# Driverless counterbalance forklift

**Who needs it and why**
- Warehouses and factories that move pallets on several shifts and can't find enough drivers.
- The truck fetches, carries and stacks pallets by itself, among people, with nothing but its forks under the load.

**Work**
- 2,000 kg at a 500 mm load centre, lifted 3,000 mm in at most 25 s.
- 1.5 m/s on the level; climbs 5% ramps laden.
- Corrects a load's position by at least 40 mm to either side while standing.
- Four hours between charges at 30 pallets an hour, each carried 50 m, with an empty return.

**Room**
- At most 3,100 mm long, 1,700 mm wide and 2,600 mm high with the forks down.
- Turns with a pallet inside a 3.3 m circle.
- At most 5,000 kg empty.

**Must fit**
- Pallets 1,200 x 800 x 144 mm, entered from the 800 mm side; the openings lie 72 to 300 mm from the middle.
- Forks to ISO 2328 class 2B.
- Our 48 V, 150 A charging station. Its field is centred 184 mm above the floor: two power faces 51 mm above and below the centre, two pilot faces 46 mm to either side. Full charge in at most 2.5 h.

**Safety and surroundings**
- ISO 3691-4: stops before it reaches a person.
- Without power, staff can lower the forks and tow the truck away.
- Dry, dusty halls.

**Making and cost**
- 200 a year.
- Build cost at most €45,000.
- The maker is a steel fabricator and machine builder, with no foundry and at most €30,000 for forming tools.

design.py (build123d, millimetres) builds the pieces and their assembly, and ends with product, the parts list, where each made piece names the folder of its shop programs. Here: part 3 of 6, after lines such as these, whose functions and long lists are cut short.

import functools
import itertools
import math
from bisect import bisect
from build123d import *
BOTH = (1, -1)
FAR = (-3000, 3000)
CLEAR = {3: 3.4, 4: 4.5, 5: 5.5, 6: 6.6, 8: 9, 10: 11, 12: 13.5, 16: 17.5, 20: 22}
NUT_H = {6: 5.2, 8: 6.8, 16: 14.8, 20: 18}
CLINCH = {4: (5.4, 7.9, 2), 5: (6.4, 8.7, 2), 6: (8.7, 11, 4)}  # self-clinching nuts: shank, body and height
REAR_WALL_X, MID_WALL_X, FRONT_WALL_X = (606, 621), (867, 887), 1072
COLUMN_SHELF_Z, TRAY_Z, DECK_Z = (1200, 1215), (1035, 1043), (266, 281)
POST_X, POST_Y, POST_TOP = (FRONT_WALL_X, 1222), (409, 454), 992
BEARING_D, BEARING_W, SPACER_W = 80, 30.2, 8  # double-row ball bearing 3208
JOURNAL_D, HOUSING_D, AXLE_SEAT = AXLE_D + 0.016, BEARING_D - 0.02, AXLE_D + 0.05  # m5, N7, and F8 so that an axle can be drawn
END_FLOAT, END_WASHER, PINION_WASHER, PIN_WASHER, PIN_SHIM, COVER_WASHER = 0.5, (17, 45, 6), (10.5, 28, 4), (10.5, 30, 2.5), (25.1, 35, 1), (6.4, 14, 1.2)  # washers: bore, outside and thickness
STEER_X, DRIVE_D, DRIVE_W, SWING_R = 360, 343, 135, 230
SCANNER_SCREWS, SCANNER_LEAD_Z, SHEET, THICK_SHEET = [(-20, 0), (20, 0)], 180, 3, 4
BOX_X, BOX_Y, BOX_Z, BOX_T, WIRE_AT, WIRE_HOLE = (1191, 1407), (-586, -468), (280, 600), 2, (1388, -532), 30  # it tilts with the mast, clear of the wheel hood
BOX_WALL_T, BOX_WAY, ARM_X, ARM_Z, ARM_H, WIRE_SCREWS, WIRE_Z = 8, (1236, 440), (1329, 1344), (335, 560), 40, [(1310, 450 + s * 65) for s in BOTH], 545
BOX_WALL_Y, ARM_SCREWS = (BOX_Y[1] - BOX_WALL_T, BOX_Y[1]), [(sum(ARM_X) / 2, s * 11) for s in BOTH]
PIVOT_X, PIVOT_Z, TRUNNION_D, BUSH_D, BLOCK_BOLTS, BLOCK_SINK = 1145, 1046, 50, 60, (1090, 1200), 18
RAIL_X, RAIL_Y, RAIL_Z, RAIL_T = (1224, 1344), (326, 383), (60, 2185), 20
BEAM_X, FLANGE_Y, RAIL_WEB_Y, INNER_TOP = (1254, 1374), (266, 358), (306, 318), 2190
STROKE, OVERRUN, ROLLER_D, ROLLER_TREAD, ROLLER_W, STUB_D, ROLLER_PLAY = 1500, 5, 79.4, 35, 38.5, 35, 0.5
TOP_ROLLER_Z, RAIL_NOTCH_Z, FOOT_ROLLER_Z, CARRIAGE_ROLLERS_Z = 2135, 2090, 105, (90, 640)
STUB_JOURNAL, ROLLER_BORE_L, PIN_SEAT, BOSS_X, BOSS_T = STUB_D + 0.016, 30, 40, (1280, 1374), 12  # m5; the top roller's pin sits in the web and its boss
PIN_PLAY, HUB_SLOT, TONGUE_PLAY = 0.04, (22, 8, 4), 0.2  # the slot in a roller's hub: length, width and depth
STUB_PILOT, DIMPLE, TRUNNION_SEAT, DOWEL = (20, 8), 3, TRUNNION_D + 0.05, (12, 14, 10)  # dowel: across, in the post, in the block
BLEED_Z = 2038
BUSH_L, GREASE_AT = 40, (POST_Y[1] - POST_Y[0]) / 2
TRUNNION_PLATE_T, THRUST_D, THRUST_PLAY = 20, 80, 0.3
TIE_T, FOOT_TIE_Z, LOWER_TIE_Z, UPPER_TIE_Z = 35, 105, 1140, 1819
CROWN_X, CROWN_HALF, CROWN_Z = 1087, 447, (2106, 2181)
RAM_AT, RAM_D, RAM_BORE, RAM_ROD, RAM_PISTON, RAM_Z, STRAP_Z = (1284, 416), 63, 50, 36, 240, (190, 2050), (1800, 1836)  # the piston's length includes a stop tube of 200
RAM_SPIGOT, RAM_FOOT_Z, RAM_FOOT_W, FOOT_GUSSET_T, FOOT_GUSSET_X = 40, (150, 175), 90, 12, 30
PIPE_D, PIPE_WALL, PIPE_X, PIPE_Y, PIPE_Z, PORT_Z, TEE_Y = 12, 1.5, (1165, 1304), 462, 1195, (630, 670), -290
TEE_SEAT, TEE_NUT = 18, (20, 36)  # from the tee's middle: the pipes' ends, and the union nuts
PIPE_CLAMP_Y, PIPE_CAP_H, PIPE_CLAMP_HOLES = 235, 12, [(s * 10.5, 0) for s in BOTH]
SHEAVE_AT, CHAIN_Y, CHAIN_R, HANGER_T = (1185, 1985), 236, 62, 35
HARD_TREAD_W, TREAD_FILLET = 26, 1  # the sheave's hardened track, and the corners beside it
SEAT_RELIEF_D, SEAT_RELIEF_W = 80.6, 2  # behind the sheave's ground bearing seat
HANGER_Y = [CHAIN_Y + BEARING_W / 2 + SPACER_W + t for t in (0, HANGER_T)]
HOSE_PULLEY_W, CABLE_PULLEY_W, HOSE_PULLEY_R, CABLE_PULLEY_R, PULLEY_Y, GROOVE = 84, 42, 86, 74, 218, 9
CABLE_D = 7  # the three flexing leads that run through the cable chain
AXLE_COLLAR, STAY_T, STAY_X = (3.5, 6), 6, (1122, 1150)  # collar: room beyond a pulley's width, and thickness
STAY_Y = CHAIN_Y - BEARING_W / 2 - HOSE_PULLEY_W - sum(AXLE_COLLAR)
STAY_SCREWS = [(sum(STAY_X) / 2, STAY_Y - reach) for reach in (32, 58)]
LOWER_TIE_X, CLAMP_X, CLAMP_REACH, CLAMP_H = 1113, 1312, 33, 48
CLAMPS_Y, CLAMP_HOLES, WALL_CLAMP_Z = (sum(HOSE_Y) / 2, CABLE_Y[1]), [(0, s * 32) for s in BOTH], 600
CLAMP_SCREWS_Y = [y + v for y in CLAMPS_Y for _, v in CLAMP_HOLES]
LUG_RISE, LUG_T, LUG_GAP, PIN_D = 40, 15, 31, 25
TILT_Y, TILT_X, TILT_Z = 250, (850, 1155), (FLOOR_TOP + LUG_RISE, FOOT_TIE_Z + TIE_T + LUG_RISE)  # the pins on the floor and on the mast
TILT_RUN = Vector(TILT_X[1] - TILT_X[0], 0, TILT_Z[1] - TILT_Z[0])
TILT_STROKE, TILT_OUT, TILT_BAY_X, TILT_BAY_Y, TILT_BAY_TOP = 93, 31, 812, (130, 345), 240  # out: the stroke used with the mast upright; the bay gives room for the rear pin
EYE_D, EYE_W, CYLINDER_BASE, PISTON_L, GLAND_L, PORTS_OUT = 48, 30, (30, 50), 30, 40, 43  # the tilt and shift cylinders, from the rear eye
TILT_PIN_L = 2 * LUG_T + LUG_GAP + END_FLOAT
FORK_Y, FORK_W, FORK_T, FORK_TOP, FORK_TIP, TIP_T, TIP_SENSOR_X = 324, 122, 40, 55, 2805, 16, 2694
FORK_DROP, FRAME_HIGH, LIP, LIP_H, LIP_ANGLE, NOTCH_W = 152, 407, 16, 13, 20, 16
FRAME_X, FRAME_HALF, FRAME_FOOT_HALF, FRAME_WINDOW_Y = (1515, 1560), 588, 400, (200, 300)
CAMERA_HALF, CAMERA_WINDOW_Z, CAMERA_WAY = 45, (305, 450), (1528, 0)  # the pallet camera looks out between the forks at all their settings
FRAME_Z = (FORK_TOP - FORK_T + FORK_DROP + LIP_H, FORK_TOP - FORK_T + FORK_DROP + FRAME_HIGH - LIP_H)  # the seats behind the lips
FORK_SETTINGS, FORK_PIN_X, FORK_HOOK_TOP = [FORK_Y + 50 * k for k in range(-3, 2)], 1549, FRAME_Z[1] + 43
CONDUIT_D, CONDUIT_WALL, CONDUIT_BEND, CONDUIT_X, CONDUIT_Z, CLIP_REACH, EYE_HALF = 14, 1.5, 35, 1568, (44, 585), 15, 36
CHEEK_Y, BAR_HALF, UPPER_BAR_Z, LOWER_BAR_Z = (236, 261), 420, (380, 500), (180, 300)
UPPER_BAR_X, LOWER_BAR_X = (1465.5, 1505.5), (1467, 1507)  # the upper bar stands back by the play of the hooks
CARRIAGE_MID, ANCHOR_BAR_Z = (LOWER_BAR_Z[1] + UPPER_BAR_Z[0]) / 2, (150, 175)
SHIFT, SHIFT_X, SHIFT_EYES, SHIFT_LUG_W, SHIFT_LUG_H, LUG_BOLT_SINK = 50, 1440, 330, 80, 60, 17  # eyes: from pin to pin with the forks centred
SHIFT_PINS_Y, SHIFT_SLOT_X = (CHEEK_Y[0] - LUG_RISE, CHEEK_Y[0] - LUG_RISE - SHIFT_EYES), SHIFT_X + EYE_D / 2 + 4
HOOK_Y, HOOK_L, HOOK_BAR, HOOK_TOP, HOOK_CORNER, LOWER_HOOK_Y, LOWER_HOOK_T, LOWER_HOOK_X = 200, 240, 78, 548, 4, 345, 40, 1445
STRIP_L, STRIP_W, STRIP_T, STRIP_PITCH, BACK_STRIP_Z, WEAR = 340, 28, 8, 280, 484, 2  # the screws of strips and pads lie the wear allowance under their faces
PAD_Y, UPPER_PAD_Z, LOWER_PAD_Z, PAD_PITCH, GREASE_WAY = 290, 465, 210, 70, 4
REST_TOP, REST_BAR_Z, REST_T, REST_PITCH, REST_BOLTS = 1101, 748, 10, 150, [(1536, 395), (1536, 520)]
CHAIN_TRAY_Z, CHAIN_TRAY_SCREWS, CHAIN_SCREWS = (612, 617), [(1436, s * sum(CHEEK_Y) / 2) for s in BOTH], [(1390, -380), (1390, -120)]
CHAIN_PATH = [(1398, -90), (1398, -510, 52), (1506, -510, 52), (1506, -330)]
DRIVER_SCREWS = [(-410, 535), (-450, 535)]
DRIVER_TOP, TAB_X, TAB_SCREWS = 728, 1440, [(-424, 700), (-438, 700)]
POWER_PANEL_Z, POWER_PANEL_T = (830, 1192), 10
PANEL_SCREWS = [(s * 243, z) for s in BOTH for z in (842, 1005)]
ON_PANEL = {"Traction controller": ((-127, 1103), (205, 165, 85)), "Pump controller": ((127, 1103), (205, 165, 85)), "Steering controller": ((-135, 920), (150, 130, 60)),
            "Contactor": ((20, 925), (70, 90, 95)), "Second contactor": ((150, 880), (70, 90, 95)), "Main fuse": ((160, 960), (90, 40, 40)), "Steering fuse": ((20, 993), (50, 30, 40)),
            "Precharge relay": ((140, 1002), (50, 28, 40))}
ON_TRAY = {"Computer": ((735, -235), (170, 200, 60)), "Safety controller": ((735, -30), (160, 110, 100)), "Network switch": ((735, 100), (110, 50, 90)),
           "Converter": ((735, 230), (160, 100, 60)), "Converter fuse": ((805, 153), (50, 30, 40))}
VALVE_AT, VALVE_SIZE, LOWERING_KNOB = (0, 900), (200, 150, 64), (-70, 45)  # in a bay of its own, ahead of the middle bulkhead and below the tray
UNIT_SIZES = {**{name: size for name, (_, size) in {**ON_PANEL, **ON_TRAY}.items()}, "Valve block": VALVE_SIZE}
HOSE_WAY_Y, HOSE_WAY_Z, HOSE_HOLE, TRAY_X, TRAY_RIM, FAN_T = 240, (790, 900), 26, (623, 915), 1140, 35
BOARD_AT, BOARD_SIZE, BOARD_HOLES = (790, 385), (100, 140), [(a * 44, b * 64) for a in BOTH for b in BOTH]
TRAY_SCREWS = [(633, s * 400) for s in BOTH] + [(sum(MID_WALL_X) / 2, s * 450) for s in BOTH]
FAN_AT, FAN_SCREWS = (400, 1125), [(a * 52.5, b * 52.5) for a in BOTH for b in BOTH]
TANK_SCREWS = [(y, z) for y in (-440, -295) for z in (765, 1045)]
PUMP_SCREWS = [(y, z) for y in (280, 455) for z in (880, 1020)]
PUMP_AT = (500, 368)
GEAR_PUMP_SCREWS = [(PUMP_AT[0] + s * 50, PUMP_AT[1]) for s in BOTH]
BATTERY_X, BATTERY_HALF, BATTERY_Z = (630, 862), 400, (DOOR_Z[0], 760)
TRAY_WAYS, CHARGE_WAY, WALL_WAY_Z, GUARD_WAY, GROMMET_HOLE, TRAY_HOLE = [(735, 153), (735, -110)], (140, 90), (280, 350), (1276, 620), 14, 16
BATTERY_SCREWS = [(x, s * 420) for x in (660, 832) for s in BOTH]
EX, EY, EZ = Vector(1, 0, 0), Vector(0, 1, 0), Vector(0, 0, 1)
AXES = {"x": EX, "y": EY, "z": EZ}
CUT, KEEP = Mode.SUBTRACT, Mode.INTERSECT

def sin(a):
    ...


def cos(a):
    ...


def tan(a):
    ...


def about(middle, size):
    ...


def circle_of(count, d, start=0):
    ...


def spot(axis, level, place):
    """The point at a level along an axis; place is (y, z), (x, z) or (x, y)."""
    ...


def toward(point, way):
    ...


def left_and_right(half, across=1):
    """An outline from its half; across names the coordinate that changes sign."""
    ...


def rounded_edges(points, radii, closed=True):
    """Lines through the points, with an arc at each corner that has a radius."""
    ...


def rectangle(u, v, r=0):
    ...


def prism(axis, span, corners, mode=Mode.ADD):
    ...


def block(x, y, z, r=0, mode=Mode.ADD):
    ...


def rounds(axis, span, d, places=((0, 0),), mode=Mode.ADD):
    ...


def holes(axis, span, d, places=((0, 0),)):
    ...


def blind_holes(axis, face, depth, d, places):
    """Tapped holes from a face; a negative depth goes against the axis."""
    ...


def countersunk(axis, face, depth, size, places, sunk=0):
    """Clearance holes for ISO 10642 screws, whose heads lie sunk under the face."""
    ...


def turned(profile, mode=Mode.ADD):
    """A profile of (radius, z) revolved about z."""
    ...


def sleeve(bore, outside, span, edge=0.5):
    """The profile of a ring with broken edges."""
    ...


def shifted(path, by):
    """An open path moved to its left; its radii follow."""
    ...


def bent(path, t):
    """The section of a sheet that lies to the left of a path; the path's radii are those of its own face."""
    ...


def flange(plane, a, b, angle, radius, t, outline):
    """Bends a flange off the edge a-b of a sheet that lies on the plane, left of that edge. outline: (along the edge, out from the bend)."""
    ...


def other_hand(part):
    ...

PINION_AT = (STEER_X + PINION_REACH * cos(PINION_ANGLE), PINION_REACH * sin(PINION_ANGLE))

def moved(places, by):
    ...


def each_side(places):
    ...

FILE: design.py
def make_pivot_block():
    with BuildPart() as p:
        prism("y", about(0, POST_Y[1] - POST_Y[0]), rectangle((POST_X[0] - PIVOT_X, POST_X[1] - PIVOT_X), about(0, 2 * (PIVOT_Z - POST_TOP))))
        holes("y", FAR, BUSH_D)
        bolts = [(x - PIVOT_X, 0) for x in BLOCK_BOLTS]
        holes("z", FAR, CLEAR[16], bolts)
        holes("z", (PIVOT_Z - POST_TOP - BLOCK_SINK, 100), 26, bolts)
        holes("z", (0, 100), 8)  # tapped for the grease nipple
        blind_holes("z", POST_TOP - PIVOT_Z, DOWEL[2] + 3, DOWEL[0] + 0.1, [(0, 0)])
    return p.part


def make_pivot_bush():
    with BuildPart() as p:
        turned(sleeve(TRUNNION_D + 0.28, BUSH_D + 0.09, (0, BUSH_L), 1))  # the bore closes by 0.08 as it is pressed in
        turned(rectangle((BUSH_D / 2 - 1, BUSH_D), about(GREASE_AT, 6)), CUT)  # grease groove and its holes
        holes("y", FAR, 4, [(0, GREASE_AT)])
    return p.part


def make_thrust_washer():
    """Between trunnion plate and pivot block. It takes the mast's side load, and is faced to the measured gap, 3 to 9, to set the play."""
    with BuildPart() as p:
        turned(sleeve(TRUNNION_D + 0.3, THRUST_D, (0, POST_Y[0] - RAIL_Y[1] - TRUNNION_PLATE_T - THRUST_PLAY)))
    return p.part


def make_grease_nipple():
    with BuildPart() as p:
        rounds("z", (-8, 0), 8)
        prism("z", (0, 3), circle_of(6, 10.4))
        turned([(0, 1), (3, 3), (0, 3)], CUT)
    return p.part


def make_ram_foot():
    """Welded to the rail's web all round with a fillet of 8, which the cylinder's spigot leaves room for."""
    with BuildPart() as p:
        prism("z", RAM_FOOT_Z, left_and_right([(RAM_FOOT_W / 2, RAIL_Y[1] - RAM_AT[1]), (RAM_FOOT_W / 2, RAM_SPIGOT / 2 + 5, 8)], 0))
        holes("z", FAR, CLEAR[16])
    return p.part


def make_foot_gusset():
    """Two stand under each ram foot, with fillets of 7 on both sides; the corner is cut back for the foot's own weld."""
    with BuildPart() as p:
        web, tip, top, low = RAIL_Y[1] - RAM_AT[1], RAM_SPIGOT / 2 - 4, RAM_FOOT_Z[0], RAIL_Z[0] + 10
        prism("x", about(0, FOOT_GUSSET_T), [(web, low), (web + 12, low), (tip, top - 12), (tip, top), (web + 10, top), (web, top - 10)])
    return p.part


def make_strap_block():
    with BuildPart() as p:
        block(about(0, 20), (RAIL_Y[1], RAM_AT[1] - 3), about(0, STRAP_Z[1] - STRAP_Z[0]))
        blind_holes("y", RAM_AT[1] - 3, -20, 8, [(0, 0)])
    return p.part


def make_ram_strap():
    with BuildPart() as p:
        r = RAM_D / 2 + 0.1
        prism("z", about(0, STRAP_Z[1] - STRAP_Z[0]), bent(left_and_right([(-62, -3), (-r, -3, 4), (-r, r, r - 1.2)], 0), 2))
        holes("y", (-10, 5), CLEAR[8], [(s * 50, 0) for s in BOTH])
    return p.part


PORT = (PIPE_X[1] - RAM_AT[0], PIPE_Y - RAM_AT[1])
PORT_REACH, PORT_TURN = math.hypot(*PORT), math.degrees(math.atan2(PORT[1], PORT[0]))
BLEED_WAYS = [Vector(-cos(PORT_TURN), s * sin(PORT_TURN), 0) for s in BOTH]


def make_lift_barrel():
    """Single acting; the port block holds the hose-burst valve, and a feed tube runs from it down to the base."""
    with BuildPart() as p:
        low, high = RAM_Z
        turned([(0, low), (RAM_D / 2, low), (RAM_D / 2, high - 2), (RAM_D / 2 - 2, high), (RAM_ROD / 2 + 0.05, high), (RAM_ROD / 2 + 0.05, low + 35 + RAM_PISTON + STROKE),
                (RAM_BORE / 2, low + 35 + RAM_PISTON + STROKE), (RAM_BORE / 2, low + 35), (0, low + 35)])
        rounds("z", (RAM_FOOT_Z[1], low), RAM_SPIGOT)
        feed = circle_of(1, RAM_D + 10, 60)[0]
        block((28, PORT_REACH + 11), (-11, 11), PORT_Z, 3)
        prism("z", (PORT_Z[0], PORT_Z[0] + 18), [(28, 5), (42, 5), (feed[0] + 9, feed[1] + 5, 4), (feed[0] - 7, feed[1] + 7, 4), (11, 26), (24, 16)])
        rounds("z", (low + 20, PORT_Z[0]), PIPE_D, [feed])
        blind_holes("z", PORT_Z[1], -14, PIPE_D, [(PORT_REACH, 0)])
        blind_holes("z", RAM_FOOT_Z[1], 28, 16, [(0, 0)])
        add([Solid.make_cylinder(5, 12, Plane(way * (RAM_D / 2 + 1) + EZ * BLEED_Z, z_dir=-way)) for way in BLEED_WAYS], mode=CUT)
    return p.part


def make_bleed_elbow():
    """z = 0 is the wall of the barrel, and x points up."""
    with BuildPart() as p:
        rounds("z", (-9, 5), 10)
        block((-12, 8), (-7, 7), (4, 18), 3)
        rounds("x", (-30, -12), 12, [(0, 11)])
        rounds("x", (-36, -30), 8, [(0, 11)])
    return p.part


def make_lift_rod():
    with BuildPart() as p:
        low, top, r = RAM_Z[0] + 35, CROWN_Z[0], RAM_BORE / 2 - 0.05
        turned([(0, low), (r, low), (r, low + RAM_PISTON), (RAM_ROD / 2, low + RAM_PISTON), (RAM_ROD / 2, top), (0, top)])
        blind_holes("z", top, -24, 12, [(0, 0)])
    return p.part


PIPE_BEND = 26
PIPE_PATHS = [[*[Vector(x, s * PIPE_Y, z) for x, z in ((PIPE_X[1], PORT_Z[1] - 14), (PIPE_X[1], PIPE_Z), (PIPE_X[0], PIPE_Z))], Vector(PIPE_X[0], TEE_Y + s * TEE_SEAT, PIPE_Z)] for s in BOTH]


def pipe(points):
    """From a lift cylinder's port to the tee."""
    with BuildPart() as p:
        path = Wire(rounded_edges(points, [0, PIPE_BEND, PIPE_BEND, 0], closed=False))
        with BuildSketch(Plane(points[0])):
            Circle(PIPE_D / 2)
            Circle(PIPE_D / 2 - PIPE_WALL, mode=CUT)
        sweep(path=path)
    return p.part


def make_lift_pipe():
    return pipe(PIPE_PATHS[0])


def make_short_lift_pipe():
    return pipe(PIPE_PATHS[1])


def make_pipe_tee():
    """ISO 8434-1, size 12L. Its union nuts and cutting rings are drawn as one with it"""
    with BuildPart() as p:
        near, far = TEE_NUT
        block(about(0, 19), about(0, 24), about(0, 19), 2)
        rounds("y", (-near, near), 18)
        rounds("x", (-42, 0), 18)
        prism("x", (-far, -near), circle_of(6, 25.4))
        for s in BOTH:
            prism("y", sorted((s * near, s * far)), circle_of(6, 25.4))
            rounds("y", (s * far, s * (far + 3)), 16)
            holes("y", (s * TEE_SEAT, s * 50), PIPE_D)
        holes("y", FAR, PIPE_D - 2 * PIPE_WALL)
        holes("x", (-50, 0), PIPE_D - 2 * PIPE_WALL)
    return p.part


def clamp_half(low, high):
    """About the lift pipe, which runs along y. The halves stand a little apart, so that their screws squeeze the pipe."""
    with BuildPart() as p:
        block(about(0, 33), about(0, 24), (low, high), 3)
        holes("y", FAR, PIPE_D)
        holes("z", FAR, CLEAR[6], PIPE_CLAMP_HOLES)
    return p.part


def make_pipe_clamp():
    return clamp_half(LOWER_TIE_Z + TIE_T - PIPE_Z, -0.3)


def make_pipe_cap():
    return clamp_half(0.3, PIPE_CAP_H)


def make_chain_anchor(shank):
    """For leaf chain BL544; z = 0 is the foot of its clevis."""
    with BuildPart() as p:
        turned([(0, -shank), (7, -shank), (8, 1 - shank), (8, 0), (14, 0), (14, 36), (12, 38), (0, 38)])
        holes("y", FAR, 6, [(0, 24)])
    return p.part


def make_roller():
    """A combined bearing; the slot in its hub lies the way its side roller runs. Its outer ring and that roller, the nose, turn on needles but are drawn as one with the hub"""
    with BuildPart() as p:
        turned([(STUB_D / 2, 0), (ROLLER_D / 2, 0, 2), (ROLLER_D / 2, ROLLER_TREAD, 2), (15, ROLLER_TREAD), (15, ROLLER_W), (0, ROLLER_W), (0, ROLLER_BORE_L), (STUB_D / 2, ROLLER_BORE_L)])
        block(about(0, HUB_SLOT[0]), about(0, HUB_SLOT[1]), (ROLLER_BORE_L, ROLLER_BORE_L + HUB_SLOT[2]), mode=CUT)
    return p.part


ROLLER_BACK = RAIL_WEB_Y[1] + ROLLER_PLAY + ROLLER_W
STUB_COLLAR, STUB_L, PIN_BODY = RAIL_Y[1] - RAIL_T - ROLLER_BACK, ROLLER_BORE_L - 1, PIN_SEAT - PIN_PLAY
PIN_TONGUE_W, PIN_TIP = HUB_SLOT[1] - TONGUE_PLAY, ROLLER_BORE_L + HUB_SLOT[2] - 0.5


def make_roller_pin():
    """Slides into the roller's hub, which stands still under its load, and keeps it from turning by a tongue; the spacer and the inner rail's web shut the roller in.

    z = 0 is its shoulder, on the roller; the thread in its end takes a puller.
    """
    with BuildPart() as p:
        r, body, tip, end = (STUB_D - PIN_PLAY) / 2, PIN_BODY / 2, HUB_SLOT[0] / 2 - 1, RAIL_Y[1] + BOSS_T - ROLLER_BACK
        turned([(0, -PIN_TIP), (tip - 0.5, -PIN_TIP), (tip, 0.5 - PIN_TIP), (tip, -STUB_L), (r - 1, -STUB_L), (r, 1 - STUB_L), (r, 0),
                (body - 0.5, 0), (body, 0.5), (body, end - 1), (body - 1, end), (0, end)])
        for s in BOTH:
            block(about(0, STUB_D), (s * PIN_TONGUE_W / 2, s * r), (-PIN_TIP, -STUB_L), mode=CUT)
        blind_holes("z", end, -14, 10, [(0, 0)])
        blind_holes("x", body, -DIMPLE, 8.2, [(0, STUB_COLLAR + RAIL_T / 2)])  # for the set screw, on the neutral axis
    return p.part


def make_roller_spacer():
    """Takes the side thrust to the web; it is faced to length to set the side play."""
    with BuildPart() as p:
        turned(sleeve(PIN_SEAT + 0.3, 50, (0, STUB_COLLAR)))
    return p.part


def make_roller_stub():
    """Its pilot locates it, and is plug-welded from behind; a fillet of 5 runs round its collar."""
    with BuildPart() as p:
        r, end, pilot, deep = STUB_JOURNAL / 2, STUB_COLLAR + STUB_L, STUB_PILOT[0] / 2 - 0.05, STUB_PILOT[1]
        turned([(0, -deep), (pilot - 1, -deep), (pilot, 1 - deep), (pilot, 0), (28, 0), (28, STUB_COLLAR), (r, STUB_COLLAR), (r, end - 1), (r - 1, end), (0, end)])
    return p.part


def eyed_barrel(stroke):
    """Bore 50, about its rear eye, the rod toward +z. The block on -x has both ports."""
    with BuildPart() as p:
        back, floor = CYLINDER_BASE
        gland = floor + stroke + PISTON_L
        turned([(0, back), (31, back), (31, gland + GLAND_L), (12.55, gland + GLAND_L), (12.55, gland), (25, gland), (25, floor), (0, floor)])
        prism("y", about(0, EYE_W), left_and_right([(EYE_D / 2, -EYE_D / 2, EYE_D / 2 - 1), (EYE_D / 2, back + 1)], 0))
        block((-PORTS_OUT, -28), (-12, 12), (floor - 5, gland + 15), 3)
        holes("y", FAR, PIN_D + 0.12)
    return p.part


def eyed_rod(out, eye):
    """Drawn out by so much, with its eye at that distance from the barrel's."""
    with BuildPart() as p:
        low = CYLINDER_BASE[1] + out
        turned([(0, low), (24.95, low), (24.95, low + PISTON_L), (12.5, low + PISTON_L), (12.5, eye - 20), (0, eye - 20)])
        rounds("y", about(0, EYE_W), EYE_D, [(0, eye)])
        holes("y", FAR, PIN_D + 0.12, [(0, eye)])
    return p.part


def make_tilt_barrel():
    return eyed_barrel(TILT_STROKE)


def make_tilt_rod():
    return eyed_rod(TILT_OUT, TILT_RUN.length)


def tilt_angle(out):
    """The mast's angle from upright with the tilt cylinders drawn out by so much."""
    rear, front = [math.hypot(x - PIVOT_X, z - PIVOT_Z) for x, z in zip(TILT_X, TILT_Z)]
    upright, now = [math.acos((rear ** 2 + front ** 2 - run ** 2) / (2 * rear * front)) for run in (TILT_RUN.length, TILT_RUN.length + out - TILT_OUT)]
    return math.degrees(upright - now)


TILT_ENDS = [tilt_angle(out) for out in (TILT_STROKE, 0)]  # back and forward, where the pistons meet their barrels


def make_tilt_pin():
    with BuildPart() as p:
        r = PIN_D / 2 - 0.02
        turned([(0, -TILT_PIN_L), (r - 1, -TILT_PIN_L), (r, 1 - TILT_PIN_L), (r, 0), (16, 0), (16, 5), (15, 6), (0, 6)])
        blind_holes("z", -TILT_PIN_L, 18, 10, [(0, 0)])
    return p.part


def make_lead_clamp(d):
    """Stands on z = 0 and grips hoses or cables of that diameter, which run along x. Its two halves and their rubber lining are drawn as one"""
    with BuildPart() as p:
        block(about(0, 20), about(0, 76), (0, CLAMP_H), 3)
        prism("x", FAR, rectangle(about(0, 52), about(CLAMP_REACH, d + 0.2), d / 2), CUT)
        holes("z", FAR, CLEAR[6], CLAMP_HOLES)
    return p.part


# ======================================================================== Inner mast

def make_left_inner_rail():
    """Hot-rolled mast profile, which its mill sells straightened, cut to length and notched. Its tracks are 80 +0.6 wide and stay bare."""
    with BuildPart() as p:
        (a, b), (inside, outside), web, root = BEAM_X, FLANGE_Y, RAIL_WEB_Y, 4
        rear = [(a + RAIL_T, web[0], root), (a + RAIL_T, inside, 2), (a, inside), (a, outside), (a + RAIL_T, outside, 2), (a + RAIL_T, web[1], root)]
        prism("z", (RAIL_Z[0], INNER_TOP), rear + [(a + b - c[0], *c[1:]) for c in rear[::-1]])
        prism("x", (a, a + RAIL_T + root), rectangle((web[1], outside + 20), (0, FOOT_ROLLER_Z + 48), 8), CUT)  # for the foot roller
        holes("y", web, STUB_PILOT[0], [(sum(RAIL_X) / 2, FOOT_ROLLER_Z)])
        holes("x", (b - RAIL_T, b), 8, [(279, INNER_TOP - 14)])
    return p.part


def make_right_inner_rail():
    return other_hand(make_left_inner_rail())


def make_carriage_stop():
    """The anchor bar meets it just past full lift, with the top rollers still in the rails."""
    with BuildPart() as p:
        low = ANCHOR_BAR_Z[1] + STROKE + OVERRUN
        block((BEAM_X[0] - 30, BEAM_X[0]), about(0, 48), (low, low + 35))
    return p.part


def make_mast_flag():
    with BuildPart() as p:
        prism("y", (290, 294), rectangle((BEAM_X[0] - 32, BEAM_X[0]), (1425, 1485)))
        holes("y", FAR, 5, [(BEAM_X[0] - 20, z) for z in (1440, 1470)])
    return p.part


CROWN_CORNER = (1108, CROWN_HALF, 55)


def make_mast_head():
    """Each end reaches round the outer rail and its boss, and over the lift cylinder."""
    with BuildPart() as p:
        x, tip, back = RAIL_X[0] - 4, RAIL_Y[0] - 4, RAIL_Y[1] + 4
        prism("z", CROWN_Z, left_and_right([(CROWN_X, 272), CROWN_CORNER, (1340, CROWN_HALF, 8), (1340, back + BOSS_T), (BOSS_X[0] - 6, back + BOSS_T), (BOSS_X[0] - 16, back), (x, back, 3), (x, tip, 3),
                                            (BEAM_X[0], tip), (BEAM_X[0], 250), (1150, 250, 45)]))
        countersunk("z", CROWN_Z[1], -100, 12, each_side([RAM_AT]))
        blind_holes("z", CROWN_Z[0], 20, 8, STAY_SCREWS)
    return p.part


def make_head_pad():
    with BuildPart() as p:
        prism("z", about(0, TIE_T), [(CROWN_X + 1, 276), CROWN_CORNER, (1325, CROWN_HALF), (1325, CROWN_HALF - 10), (1260, CROWN_HALF - 10, 30), (1200, 390, 30), (1200, HANGER_Y[1] + 2), (1122, HANGER_Y[1] + 2, 3), (1122, 276)])
    return p.part


def make_inner_tie():
    with BuildPart() as p:
        prism("z", (RAIL_Z[0] + 8, RAIL_Z[0] + 33), left_and_right([(1190, RAIL_WEB_Y[1], 15), (BEAM_X[0], RAIL_WEB_Y[1]), (BEAM_X[0], FLANGE_Y[0]), (1222, FLANGE_Y[0], 8)]))
    return p.part


def make_sheave_hanger():
    with BuildPart() as p:
        x, z = SHEAVE_AT
        prism("y", about(0, HANGER_T), [(1125, CROWN_Z[0]), (x - 42, z - 42, 38), (x + 48, z - 42, 38), (1248, CROWN_Z[0])])
        holes("y", FAR, AXLE_SEAT, [SHEAVE_AT])
    return p.part


def make_pulley_stay():
    """Holds the inner end of the hose pulley's axle; its flange is screwed under the mast head."""
    with BuildPart() as p:
        (x, z), top = SHEAVE_AT, CROWN_Z[0]
        prism("x", (STAY_X[0], x + 30), bent([(STAY_Y, z - 26), (STAY_Y, top, 2 * STAY_T), (STAY_Y - 70, top)], STAY_T))
        prism("y", FAR, [(STAY_X[0], top), (STAY_X[0], 2055), (x - 8, z - 26, 20), (x + 30, z - 26, 20), (x + 30, z + 25, 30), (STAY_X[1], top - 24), (STAY_X[1], top)], KEEP)
        holes("y", FAR, CLEAR[16], [SHEAVE_AT])
        holes("z", FAR, CLEAR[8], STAY_SCREWS)
    return p.part


def sheave_blank(seat, corner):
    with BuildPart() as p:
        tread, rim = CHAIN_R - 7, CHAIN_R + 5
        turned([(seat / 2, 17), (rim, 17), (rim, 14), (tread, 14, corner), (tread, -14, corner), (rim, -14), (rim, -17), (36, -17), (36, -BEARING_W / 2), (seat / 2, -BEARING_W / 2)])
    return p.part


def make_sheave():
    """The tread is induction-hardened for the chain's plates; the bearing's seat is ground afterwards."""
    with BuildPart() as p:
        add(sheave_blank(HOUSING_D, TREAD_FILLET))
        turned(rectangle((0, SEAT_RELIEF_D / 2), (-BEARING_W / 2, SEAT_RELIEF_W - BEARING_W / 2)), CUT)  # run-out for the grinding wheel
    return p.part


def pulley_grooves(width, count):
    """Where the grooves lie along the pulley."""
    step = (width - 4) / count
    return [2 + step * (k + 0.5) for k in range(count)], step - 4


def pulley(r, width, count):
    with BuildPart() as p:
        turned(rectangle((23.09, r), (0, width)))
        middles, gap = pulley_grooves(width, count)
        for z in middles:
            turned(rectangle((r - GROOVE, r + 1), about(z, gap)), CUT)
    return p.part


def sheave_axle(width, stayed=False):
    """z = 0 is its shoulder, on the sheave's bearing."""
    with BuildPart() as p:
        r, end, back, face = JOURNAL_D / 2, BEARING_W + SPACER_W + HANGER_T - END_FLOAT, -width - AXLE_COLLAR[0], -width - sum(AXLE_COLLAR)
        turned([(0, end), (r - 1, end), (r, end - 1), (r, 0), (23, 0), (23, back), (29, back), (29, face + 1), (28, face), (0, face)])
        blind_holes("z", end, -28, 16, [(0, 0)])
        if stayed:
            blind_holes("z", face, 28, 16, [(0, 0)])
    return p.part


def make_hose_pulley():
    return pulley(HOSE_PULLEY_R, HOSE_PULLEY_W, 4)


def make_cable_pulley():
    return pulley(CABLE_PULLEY_R, CABLE_PULLEY_W, 1)


def make_long_sheave_axle():
    return sheave_axle(HOSE_PULLEY_W, stayed=True)


def make_short_sheave_axle():
    return sheave_axle(CABLE_PULLEY_W)


# ======================================================================== Carriage, side shift and forks

def make_carriage_cheek():
    """Its tongue fills the gap between the bars, so that each is welded along its back and its edge, with fillets of 12.
    Its two rollers carry the load, 550 apart; at full lift the top one is still 50 below the rail's end.
    """
    with BuildPart() as p:
        top, low, high = CHAIN_TRAY_Z[0], CARRIAGE_ROLLERS_Z[0] - 36, CARRIAGE_ROLLERS_Z[-1] + 45
        under, over, tongue, notch = LOWER_BAR_Z[0] + 15, HOOK_TOP - HOOK_BAR - 14, LOWER_BAR_X[1] - 14, FRAME_X[0] - HOOK_BAR - 7
        prism("y", about(0, CHEEK_Y[1] - CHEEK_Y[0]), [(1272, low, 15), (1360, low, 20), (1425, under, 10), (LOWER_BAR_X[0], under), (LOWER_BAR_X[0], LOWER_BAR_Z[1]), (tongue, LOWER_BAR_Z[1]),
                                                       (tongue, UPPER_BAR_Z[0]), (UPPER_BAR_X[0], UPPER_BAR_Z[0]), (UPPER_BAR_X[0], over), (notch, over, 10),
                                                       (notch, 556, 30), (1456, top), (1372, top), (1356, high, 30), (1272, high, 20)])
        holes("y", FAR, STUB_PILOT[0], [(sum(BEAM_X) / 2, z) for z in CARRIAGE_ROLLERS_Z])
        blind_holes("z", top, -22, 8, [(CHAIN_TRAY_SCREWS[0][0], 0)])
    return p.part


def make_anchor_bar():
    with BuildPart() as p:
        prism("z", ANCHOR_BAR_Z, left_and_right([(1227, CHEEK_Y[1], 3), (1272, CHEEK_Y[1]), (1272, CHEEK_Y[0]), (1330, CHEEK_Y[0])]))
        holes("z", FAR, CLEAR[16], each_side([(SHEAVE_AT[0] + CHAIN_R, CHAIN_Y)]))
        blind_holes("z", ANCHOR_BAR_Z[1], -14, 6, [(CLAMP_X, y) for y in CLAMP_SCREWS_Y])
    return p.part


PAD_SCREWS = [(s * PAD_PITCH / 2, 0) for s in BOTH]
STRIP_SCREWS = [(0, s * STRIP_PITCH / 2) for s in BOTH]


def make_carriage_bar():
    """The upper one, on which the hooks hang."""
    with BuildPart() as p:
        block(UPPER_BAR_X, about(0, 2 * BAR_HALF), UPPER_BAR_Z)
        blind_holes("x", UPPER_BAR_X[1], -18, 6, [q for s in BOTH for q in moved(PAD_SCREWS, (s * PAD_Y, UPPER_PAD_Z))])
        along = [s * HOOK_Y + y for s in BOTH for _, y in STRIP_SCREWS]
        blind_holes("z", UPPER_BAR_Z[1], -14, 5, [(sum(UPPER_BAR_X) / 2, y) for y in along])
        blind_holes("x", UPPER_BAR_X[0], 14, 5, [(y, BACK_STRIP_Z) for y in along])
    return p.part


def grease_way(axis, face, depth, places):
    """A nipple's thread in a face, and a passage from it through that depth."""
    blind_holes(axis, face, math.copysign(13, depth), 8, places)
    blind_holes(axis, face, depth, GREASE_WAY, places)


def make_lower_bar():
    with BuildPart() as p:
        block(LOWER_BAR_X, about(0, 2 * BAR_HALF), LOWER_BAR_Z)
        blind_holes("x", LOWER_BAR_X[1], -18, 6, [q for s in BOTH for q in moved(PAD_SCREWS, (s * PAD_Y, LOWER_PAD_Z))])
        grease_way("x", LOWER_BAR_X[0], LOWER_BAR_X[1] - LOWER_BAR_X[0], [(s * PAD_Y, LOWER_PAD_Z) for s in BOTH])
    return p.part


def make_wear_strip():
    """A shift hook runs on it, and fills its slot with grease."""
    with BuildPart() as p:
        block(about(0, STRIP_W), about(0, STRIP_L), (0, STRIP_T), 2)
        block(about(0, 8), about(0, STRIP_PITCH - 100), FAR, 3.9, CUT)
        countersunk("z", STRIP_T, -10, 5, STRIP_SCREWS, WEAR)
    return p.part


def make_slide_pad():
    with BuildPart() as p:
        prism("x", (0, STRIP_T), rectangle(about(0, 120), about(0, 60), 6))
        prism("x", FAR, rectangle(about(0, 8), about(0, 40), 3.9), CUT)  # grease pocket
        countersunk("x", STRIP_T, -10, 6, PAD_SCREWS, WEAR)
    return p.part


LUG_BOLTS = [(SHIFT_PINS_Y[1] + s * 22, CARRIAGE_MID) for s in BOTH]
LOWER_HOOK_SCREWS = [(s * LOWER_HOOK_Y, CARRIAGE_MID + k * 20) for s in BOTH for k in BOTH]
LIP_ROOT = FRAME_X[1] - LIP - LIP_H * tan(LIP_ANGLE)
PALLET_CAMERA_SCREWS = [(s * (CAMERA_HALF + 17), CARRIAGE_MID) for s in BOTH]


def make_fork_frame():
    """One plate; both lips are milled from the solid, and the upper one has the notches for the forks' latches."""
    with BuildPart() as p:
        (low, high), back = FRAME_Z, FRAME_X[0]
        prism("x", FRAME_X, left_and_right([(FRAME_FOOT_HALF, low - LIP_H), (FRAME_FOOT_HALF, 372, 15), (FRAME_HALF, 372), (FRAME_HALF, high + LIP_H)], 0))
        for seat, edge in ((high, high + LIP_H), (low, low - LIP_H)):
            prism("y", FAR, [(back, seat), (LIP_ROOT, seat), (FRAME_X[1] - LIP, edge), (back, edge)], CUT)
        for s in BOTH:
            prism("x", FAR, rectangle(about(s * 505, 76), (440, 512), 10), CUT)
            prism("x", FAR, rectangle([s * y for y in FRAME_WINDOW_Y], about(CARRIAGE_MID, 100), 15), CUT)
            blind_holes("y", s * FRAME_HALF, -s * 30, 12, REST_BOLTS)
            for y in FORK_SETTINGS:
                prism("x", FAR, rectangle(about(s * y, NOTCH_W), (high + 1, high + 2 * LIP_H), 2), CUT)
        prism("x", FAR, rectangle(about(0, 2 * CAMERA_HALF + 10), CAMERA_WINDOW_Z, 10), CUT)
        holes("z", (CAMERA_WINDOW_Z[1], high), 16, [CAMERA_WAY])  # for the camera's lead and its plug
        holes("x", FAR, CLEAR[16], LUG_BOLTS)
        blind_holes("x", FRAME_X[1], -LUG_BOLT_SINK, 26, LUG_BOLTS)  # the forks slide over the heads
        holes("x", FAR, 12, LOWER_HOOK_SCREWS)
        blind_holes("x", back, 20, 8, DRIVER_SCREWS)
        blind_holes("x", back, 16, 6, PALLET_CAMERA_SCREWS)
    return p.part


HOOK_BACK, HOOK_TOE, HOOK_SEAT = FRAME_X[0] - HOOK_BAR, UPPER_BAR_X[0] - STRIP_T - 0.1, UPPER_BAR_Z[1] + STRIP_T + 0.1

def make_shift_hook():
    """Milled from square bar, and welded to the frame all round with a fillet of 8. The load keeps its toe on the rear strip."""
    with BuildPart() as p:
        x, low = FRAME_X[0], HOOK_TOP - HOOK_BAR
        prism("y", about(0, HOOK_L), [(x, HOOK_SEAT), (x, HOOK_TOP), (HOOK_BACK, HOOK_TOP), (HOOK_BACK, low), (HOOK_TOE, low), (HOOK_TOE, HOOK_SEAT, HOOK_CORNER)])
        grease_way("z", HOOK_TOP, HOOK_SEAT - HOOK_TOP, [(sum(UPPER_BAR_X) / 2, 0)])
        grease_way("x", HOOK_BACK, HOOK_TOE - HOOK_BACK, [(0, BACK_STRIP_Z)])
    return p.part


def make_lower_hook():
    """Bolted on between the bars, 2 clear of them: it keeps the frame from lifting off, and its foot from swinging out."""
    with BuildPart() as p:
        x, low, high, toe = FRAME_X[0], LOWER_BAR_Z[1] + 2, UPPER_BAR_Z[0] - 2, LOWER_BAR_X[0] - 2
        prism("y", about(0, LOWER_HOOK_T), [(x, low), (x, high), (LOWER_HOOK_X, high, 6), (LOWER_HOOK_X, low - 30, 6), (toe, low - 30, 4), (toe, low, 2)])
        holes("x", FAR, CLEAR[12], [(0, z) for _, z in LOWER_HOOK_SCREWS[:2]])
    return p.part


def shift_lug_blank():
    with BuildPart() as p:
        half = [(FRAME_X[0], SHIFT_LUG_W / 2), (SHIFT_SLOT_X + 10, SHIFT_LUG_W / 2, 20), (SHIFT_X - 28, 26, 26)]
        prism("z", about(CARRIAGE_MID, SHIFT_LUG_H), [(x, SHIFT_PINS_Y[1] + y, *r) for x, y, *r in left_and_right(half)])
    return p.part


def make_shift_lug():
    """A clevis for the rod's eye; it is bolted on between the bars once the frame hangs."""
    with BuildPart() as p:
        add(shift_lug_blank())
        block((0, SHIFT_SLOT_X), FAR, about(CARRIAGE_MID, LUG_GAP), mode=CUT)
        holes("z", FAR, PIN_D, [(SHIFT_X, SHIFT_PINS_Y[1])])
        blind_holes("x", FRAME_X[0], -34, 16, LUG_BOLTS)
    return p.part


def make_shift_barrel():
    """The socket of its position sensor lies between the ports. Both eyes have spherical bearings, which are drawn as plain bores"""
    return eyed_barrel(2 * SHIFT)


def make_shift_rod():
    return eyed_rod(SHIFT, SHIFT_EYES)


TIP_SCREWS = [(TIP_SENSOR_X + a * 55, b * 38) for a in BOTH for b in BOTH]
CLIP_SCREWS = [(CONDUIT_X + CLIP_REACH, 520), (CONDUIT_X + CLIP_REACH, 260), (2100, CONDUIT_Z[0] - CLIP_REACH)]  # near the neutral axis, clear of the heel
CONDUIT_Y = FORK_Y - (FORK_W + CONDUIT_D) / 2
CONDUIT_PATH = [Vector(CONDUIT_X, 0, CONDUIT_Z[1]), Vector(CONDUIT_X, 0, CONDUIT_Z[0]), Vector(TIP_SENSOR_X - EYE_HALF + 10, 0, CONDUIT_Z[0])]


def make_fork():
    with BuildPart() as p:
        back, (low, high), under, top = FRAME_X[1], FRAME_Z, FORK_TOP - FORK_T, FORK_HOOK_TOP + 6
        prism("y", about(0, FORK_W), [(back, under, 55), (2210, under), (2620, FORK_TOP - TIP_T), (FORK_TIP, FORK_TOP - TIP_T), (FORK_TIP, FORK_TOP), (back + FORK_T, FORK_TOP, 18),
                                      (back + FORK_T, top, 14), (back, top)])
        w = FORK_W / 2
        prism("z", FAR, left_and_right([(1400, w), (2760, w, 90), (FORK_TIP, 22, 20)]), KEEP)
        root, deep = LIP_ROOT - 0.3, LIP_H + 1
        edge = root + deep * tan(LIP_ANGLE)
        prism("y", about(0, FORK_W - 12), [(back, high + deep), (back, FORK_HOOK_TOP), (1518, FORK_HOOK_TOP, 10), (1518, high), (root, high), (edge, high + deep)])
        prism("y", about(0, FORK_W - 12), [(back, low - 1 - deep), (back, low - 44), (1522, low - 44, 10), (1522, low - 1), (root, low - 1), (edge, low - 1 - deep)])
        holes("z", (high, top), 20, [(FORK_PIN_X, 0)])
        countersunk("z", FORK_TOP, -20, 5, TIP_SCREWS)
        for s in BOTH:
            blind_holes("y", s * w, -s * 13, 5, CLIP_SCREWS)
    return p.part


def make_fork_latch():
    """z = 0 is the top of the fork's hook. Its sprung pin stands in a notch of the lip until the knob is pulled."""
    with BuildPart() as p:
        tip, r = FRAME_Z[1] + 3 - FORK_HOOK_TOP, NOTCH_W / 2 - 0.15
        turned([(0, tip), (r - 1, tip), (r, tip + 1), (r, -26), (10, -26), (10, 4), (4, 4), (4, 10), (10.5, 12), (10.5, 20, 2), (0, 20)])
    return p.part


def make_sensor_conduit():
    with BuildPart() as p:
        path = Wire(rounded_edges(CONDUIT_PATH, [0, CONDUIT_BEND, 0], closed=False))
        with BuildSketch(Plane(CONDUIT_PATH[0])):
            Circle(CONDUIT_D / 2)
            Circle(CONDUIT_D / 2 - CONDUIT_WALL, mode=CUT)
        sweep(path=path)
    return p.part


def make_conduit_bush():
    """Keeps the cable off the conduit's cut edge, which lies at z = 0."""
    with BuildPart() as p:
        bore, grip = CABLE_D / 2 + 0.05, CONDUIT_D / 2 - CONDUIT_WALL + 0.02
        turned([(bore, -8), (grip, -8), (grip, 0), (CONDUIT_D / 2 - 0.1, 0), (CONDUIT_D / 2 - 0.1, 2), (bore, 2, 1.2)])
    return p.part


def make_conduit_clip():
    """About its screw, on the side of the fork; the conduit runs along y, on -x."""
    with BuildPart() as p:
        r = CONDUIT_D / 2
        profile = [(6, 0), (6, 4), (r + 1 - CLIP_REACH, 4), (r + 1 - CLIP_REACH, 2 * r + 1, r), (-r - 1 - CLIP_REACH, 2 * r + 1, r), (-r - 1 - CLIP_REACH, 1),
                   (-r - CLIP_REACH, 1), (-r - CLIP_REACH, 2 * r, r - 0.01), (r - CLIP_REACH, 2 * r, r - 0.01), (r - CLIP_REACH, 0)]
        prism("y", about(0, 14), profile)
        holes("z", FAR, CLEAR[5])
    return p.part


def make_tip_sensor():
    """Its shoe lies under the fork, its eye beside it on +y; the conduit goes into either end of the eye."""
    with BuildPart() as p:
        under, w = FORK_TOP - TIP_T, FORK_W / 2
        block((-68, 68), (-w + 8, w - 8), (under - 10, under), 14)
        block((-EYE_HALF, EYE_HALF), (0, w + 1), (under - 10, under))
        block((-EYE_HALF, EYE_HALF), (w - 3, w + 20), (under - 14, FORK_TOP - 1), 6)
        block(FAR, (-w, w), (under, FORK_TOP), mode=CUT)
        for s in BOTH:
            blind_holes("x", s * EYE_HALF, -s * 10, CONDUIT_D + 0.2, [(w + CONDUIT_D / 2, CONDUIT_Z[0])])
        holes("z", FAR, 5, moved(TIP_SCREWS, (-TIP_SENSOR_X, 0)))
    return p.part


def make_backrest_hoop():
    with BuildPart() as p:
        half = FRAME_HALF + REST_T
        prism("x", (1498, FRAME_X[1]), bent(left_and_right([(half, 372), (half, REST_TOP, 60)], 0), REST_T))
        prism("y", FAR, [(1400, 300), (1498, 300), (1498, 700), (FRAME_X[0], 1000), (FRAME_X[0], 1200), (1400, 1200)], CUT)
        for s in BOTH:
            countersunk("y", s * half, -s * 20, 12, REST_BOLTS)
    return p.part


def make_backrest_rail():
    with BuildPart() as p:
        block(FRAME_X, about(0, 2 * FRAME_HALF), (REST_BAR_Z, REST_BAR_Z + REST_T))
    return p.part


def make_backrest_bar():
    with BuildPart() as p:
        block(FRAME_X, about(0, 6), (REST_BAR_Z + REST_T, REST_TOP - REST_T))
    return p.part


def make_chain_tray():
    with BuildPart() as p:
        prism("z", CHAIN_TRAY_Z, [(1380, 275, 8), (1380, -540, 12), (1508, -540, 50), (1508, -100, 8), (1452, -60, 20), (1452, 275, 8)])
        t = CHAIN_TRAY_Z[1] - CHAIN_TRAY_Z[0]
        flange(Plane.XY.offset(CHAIN_TRAY_Z[0]), (1394, -540), (1440, -540), 90, t, t, [(0, 30, 3), (46, 30, 3)])
        prism("y", (-560, -541), rectangle(about(1417, 16), about(CHAIN_TRAY_Z[1] + 24, 6), 2.9), CUT)
        holes("z", FAR, CLEAR[8], CHAIN_TRAY_SCREWS)
        holes("z", FAR, 5, CHAIN_SCREWS)
        holes("z", FAR, 4, [WIRE_AT])
    return p.part


def make_cable_chain():
    with BuildPart() as p:
        low = CHAIN_TRAY_Z[1]
        prism("z", (low, low + 36), bent(CHAIN_PATH, 21))
        prism("z", (low + 2, low + 34), bent(shifted(CHAIN_PATH, 3), 15), CUT)
        for x, y in CHAIN_SCREWS:
            block((x - 8, CHAIN_PATH[0][0] + 1), about(y, 30), (low, low + 4))
        holes("z", FAR, CLEAR[5], CHAIN_SCREWS)
    return p.part


def make_chain_driver():
    with BuildPart() as p:
        x, r = FRAME_X[0], 2 * THICK_SHEET
        prism("y", (-475, -360), bent([(x, 524), (x, DRIVER_TOP, r), (TAB_X, DRIVER_TOP, r), (TAB_X, 688)], THICK_SHEET))
        block(FAR, (-394, -300), (500, 604), mode=CUT)
        block((1400, TAB_X + r), (-408, -300), FAR, mode=CUT)
        holes("x", (x - 10, x), CLEAR[8], DRIVER_SCREWS)
        holes("x", (TAB_X, TAB_X + 10), CLEAR[5], TAB_SCREWS)
    return p.part


def make_chain_end():
    """The cable chain's moving end."""
    with BuildPart() as p:
        x, side, low = TAB_X + THICK_SHEET, CHAIN_PATH[-1][0], CHAIN_TRAY_Z[1]
        prism("x", (x, x + 7), [(-448, 710, 3), (-448, 688, 3), (-400, low + 37), (-382, low + 37), (-382, 680), (-412, 710, 3)])
        block((x, side + 3.5), (-400, -382), (low + 36.2, low + 42))
        for edge in (side - 24.4, side + 0.2):
            block((edge, edge + 3.2), (-400, -382), (low + 3, low + 37))
        holes("x", FAR, 5, TAB_SCREWS)
    return p.part


def make_pallet_camera():
    with BuildPart() as p:
        prism("x", (FRAME_X[0] - 5, FRAME_X[0]), rectangle(about(0, 2 * CAMERA_HALF + 54), about(CARRIAGE_MID, 60), 5))
        prism("x", (FRAME_X[0], FRAME_X[1] - 5), rectangle(about(0, 2 * CAMERA_HALF), about(CARRIAGE_MID, 44), 6))
        holes("x", FAR, CLEAR[6], PALLET_CAMERA_SCREWS)
    return p.part


# ======================================================================== Electrics and hydraulics

def unit_holes(name):
    """The screw holes in a unit's base, about its middle."""
    length, width, _ = UNIT_SIZES[name]
    return [(a * (length / 2 + 7), b * (width / 2 - 10)) for a in BOTH for b in (BOTH if width > 95 else (0,))]


def make_unit(name):
    """A cased unit on its base, with a socket strip; the valve block has the five coils of its valves instead, and on its back the knob that lowers the forks by hand."""
    length, width, height = UNIT_SIZES[name]
    with BuildPart() as p:
        block(about(0, length + 28), about(0, width), (0, 6), 4)
        block(about(0, length), about(0, width), (6, height), 6)
        if name == "Valve block":
            rounds("z", (height, height + 40), 34, [(38 * k, 0) for k in range(-2, 3)])
            rounds("z", (-18, 0), 12, [LOWERING_KNOB])
            prism("z", (-34, -18), [(*q, 4) for q in moved(circle_of(6, 32), LOWERING_KNOB)])
        else:
            block(about(0, 0.7 * length), about(0, 24), (height, height + 10), 3)
        holes("z", FAR, CLEAR[5], unit_holes(name))
    return p.part


def make_power_panel():
    with BuildPart() as p:
        prism("x", (REAR_WALL_X[0] - POWER_PANEL_T, REAR_WALL_X[0]), rectangle((-256, 256), POWER_PANEL_Z, 8))
        holes("x", FAR, CLEAR[8], PANEL_SCREWS)
        holes("x", FAR, 5, [q for name, (at, _) in ON_PANEL.items() for q in moved(unit_holes(name), at)])
    return p.part


def make_control_tray():
    """Its front edge is folded up, as a splash wall between the controls and the hoses."""
    with BuildPart() as p:
        t = TRAY_Z[1] - TRAY_Z[0]
        prism("y", (-470, 470), bent([(TRAY_X[0], TRAY_Z[0]), (TRAY_X[1], TRAY_Z[0], 2.5 * t), (TRAY_X[1], TRAY_RIM)], t))
        holes("z", FAR, CLEAR[8], TRAY_SCREWS)
        holes("z", FAR, 5, [q for name, (at, _) in ON_TRAY.items() for q in moved(unit_holes(name), at)])
        holes("z", FAR, 3, moved(BOARD_HOLES, BOARD_AT))
        holes("z", FAR, TRAY_HOLE, TRAY_WAYS)
    return p.part


def make_board():
    with BuildPart() as p:
        block(about(0, BOARD_SIZE[0]), about(0, BOARD_SIZE[1]), (0, 1.6))
        holes("z", FAR, 3.2, BOARD_HOLES)
    return p.part


def make_board_spacer():
    with BuildPart() as p:
        rounds("z", (0, 8), 6)
        holes("z", FAR, 3.2)
    return p.part


def make_fan():
    with BuildPart() as p:
        prism("x", (0, FAN_T), rectangle(about(0, 120), about(0, 120), 6))
        holes("x", FAR, 112)
        rounds("x", (27, FAN_T), 113)  # the grille of its filter
        for y, z in itertools.product(range(-36, 37, 18), repeat=2):
            prism("x", (26, FAN_T), rectangle(about(y, 14), about(z, 14)), CUT)
        rounds("x", (0, 25), 44)
        for turn in range(0, 360, 60):
            add(Solid.make_box(14, 2, 38, Plane((5, -1, 20))).rotate(Axis.X, turn))
        holes("x", FAR, CLEAR[4], FAN_SCREWS)
    return p.part


def make_battery():
    with BuildPart() as p:
        low, high = BATTERY_Z
        block(BATTERY_X, about(0, 2 * BATTERY_HALF), BATTERY_Z, 8)
        block((645, 847), about(0, 2 * BATTERY_HALF + 70), (low, low + 6), 8)
        block((720, 790), (-60, 170), (high, high + 50), 5)  # socket, DIN 43589 320 A
        for s in BOTH:
            prism("y", about(s * (BATTERY_HALF - 3), 6), [(700, high), (792, high), (770, high + 50, 15), (722, high + 50, 15)])
        holes("y", (-500, -300), 26, [(746, high + 26)])
        holes("y", (300, 500), 26, [(746, high + 26)])
        holes("z", FAR, CLEAR[10], BATTERY_SCREWS)
    return p.part


def make_oil_tank():
    with BuildPart() as p:
        x = REAR_WALL_X[0]
        block((280, x), (-468, -268), (780, 1030), 15)
        block((283, x - 3), (-465, -271), (783, 1027), 12, CUT)
        prism("x", (x - 5, x), rectangle((-455, -280), (752, 1058), 6))
        rounds("z", (1028, 1075), 70, [(400, -368)])  # return filter and breather
        holes("z", (1020, 1076), 20, [(400, -368)])
        holes("x", (x - 6, x), CLEAR[8], TANK_SCREWS)
    return p.part


def make_pump_motor():
    with BuildPart() as p:
        x, at = REAR_WALL_X[0], PUMP_AT
        rounds("z", (850, 1130), 150, [at])
        rounds("z", (835, 850), 130, [at])
        prism("x", (x - 8, x), rectangle((268, 467), (865, 1035), 6))
        block((560, x - 4), (320, 416), (880, 1020))
        block((470, 530), (268, 300), (1060, 1120), 5)
        holes("x", (x - 9, x), CLEAR[8], PUMP_SCREWS)
        blind_holes("z", 835, 14, 8, GEAR_PUMP_SCREWS)
    return p.part


def make_gear_pump():
    with BuildPart() as p:
        block((460, 540), (324, 412), (750, 835), 14)
        block((438, 562), (350, 386), (823, 835), 14)
        holes("z", FAR, CLEAR[8], GEAR_PUMP_SCREWS)
    return p.part


def make_wire_encoder():
    with BuildPart() as p:
        wall = BOX_WALL_Y[0]
        prism("y", (wall - 4, wall), rectangle(about(WIRE_SCREWS[0][0], 30), (373, 527), 6))
        prism("y", (wall - 80, wall), rectangle((1280, 1400), (395, 505), 20))
        rounds("z", (490, WIRE_Z), 18, [WIRE_AT])
        holes("y", FAR, CLEAR[6], WIRE_SCREWS)
    return p.part


def make_inclinometer():
    with BuildPart() as p:
        block((-20, 20), (-36, 36), (0, 4), 4)
        block((-20, 20), (-20, 20), (4, 24), 4)
        holes("z", FAR, CLEAR[5], [(0, s * 28) for s in BOTH])
    return p.part


# ======================================================================== Standard fasteners

@functools.cache
def make_fastener(name):
    """A screw bears on z = 0 and points down; a nut stands on z = 0."""
    norm, size = name.split()
    d, length = (*map(int, size[1:].split("x")), 0)[:2]
    flats = {6: 10, 8: 13, 10: 16, 12: 18, 16: 24, 20: 30}.get(d)
    shank = [(0, -length), (d / 2 - 0.4, -length), (d / 2, 0.4 - length)]
    with BuildPart() as p:
        if norm == "ISO4762":
            head = flats or {3: 5.5, 4: 7, 5: 8.5}[d]
            turned(shank + [(d / 2, 0), (head / 2, 0), (head / 2, 0.9 * d), (0.45 * head, d), (0, d)])
            prism("z", (0.45 * d, d), circle_of(6, 0.9 * d), CUT)
        elif norm == "ISO7380":
            head, high = {4: 7.6, 5: 9.5, 6: 10.5, 8: 14}[d], 0.55 * d
            turned(shank + [(d / 2, 0), (head / 2, 0), (head / 2, 0.15 * high), (0.42 * head, 0.55 * high), (0.22 * head, high), (0, high)])
            prism("z", (0.3 * high, high), circle_of(6, 0.66 * d), CUT)
        elif norm == "ISO10642":
            turned(shank + [(d / 2, -0.62 * d), (1.12 * d, 0), (0, 0)])
            prism("z", (-0.4 * d, 0), circle_of(6, 0.72 * d), CUT)
        elif norm == "ISO4017":
            turned(shank + [(d / 2, 0), (0, 0)])
            prism("z", (0, 0.625 * d), circle_of(6, flats / cos(30)))
        elif norm == "CLINCH":
            neck, body, high = CLINCH[d]
            turned([(d / 2, -0.9), (neck / 2, -0.9), (neck / 2, 0), (body / 2, 0), (body / 2, high), (d / 2, high)])
        elif norm == "ISO4026":
            turned(shank + [(d / 2, 0), (0, 0)])
            prism("z", (-0.45 * d, 0), circle_of(6, 0.58 * d), CUT)
        elif norm == "ISO4032":
            prism("z", (0, NUT_H[d]), circle_of(6, flats / cos(30)))
            holes("z", FAR, d)
        else:
            turned(shank + [(d / 2, 0), (0, 0)])
    return p.part


# ======================================================================== Where the fasteners sit

def seats(axis, level, way, places, frame=Location()):
    """Places for fasteners whose heads point along the axis (way 1) or against it (way -1)."""
    return [frame * toward(spot(axis, level, q), AXES[axis] * way) for q in places]


def handed(place):
    """The two sides of the truck; the right copy is turned about z."""
    x, y, z = place
    return [Pos(x, y, z), Pos(x, -y, z) * Rot(0, 0, 180)]


def across(y, x=0, z=0):
    return [Pos(x, s * y, z) for s in BOTH]


def flipped(z):
    """The two sides of the truck, for a flat piece; the right copy lies on its other face."""
    return [Pos(0, 0, z), Pos(0, 0, z) * Rot(180, 0, 0)]


def outward(x, y, z, way=1):
    """The two sides of the truck, for a round piece whose z points out (or in)."""
    return [toward((x, s * y, z), EY * s * way) for s in BOTH]


STEER, PINION = Pos(STEER_X, 0, 0), Pos(*PINION_AT, 0)
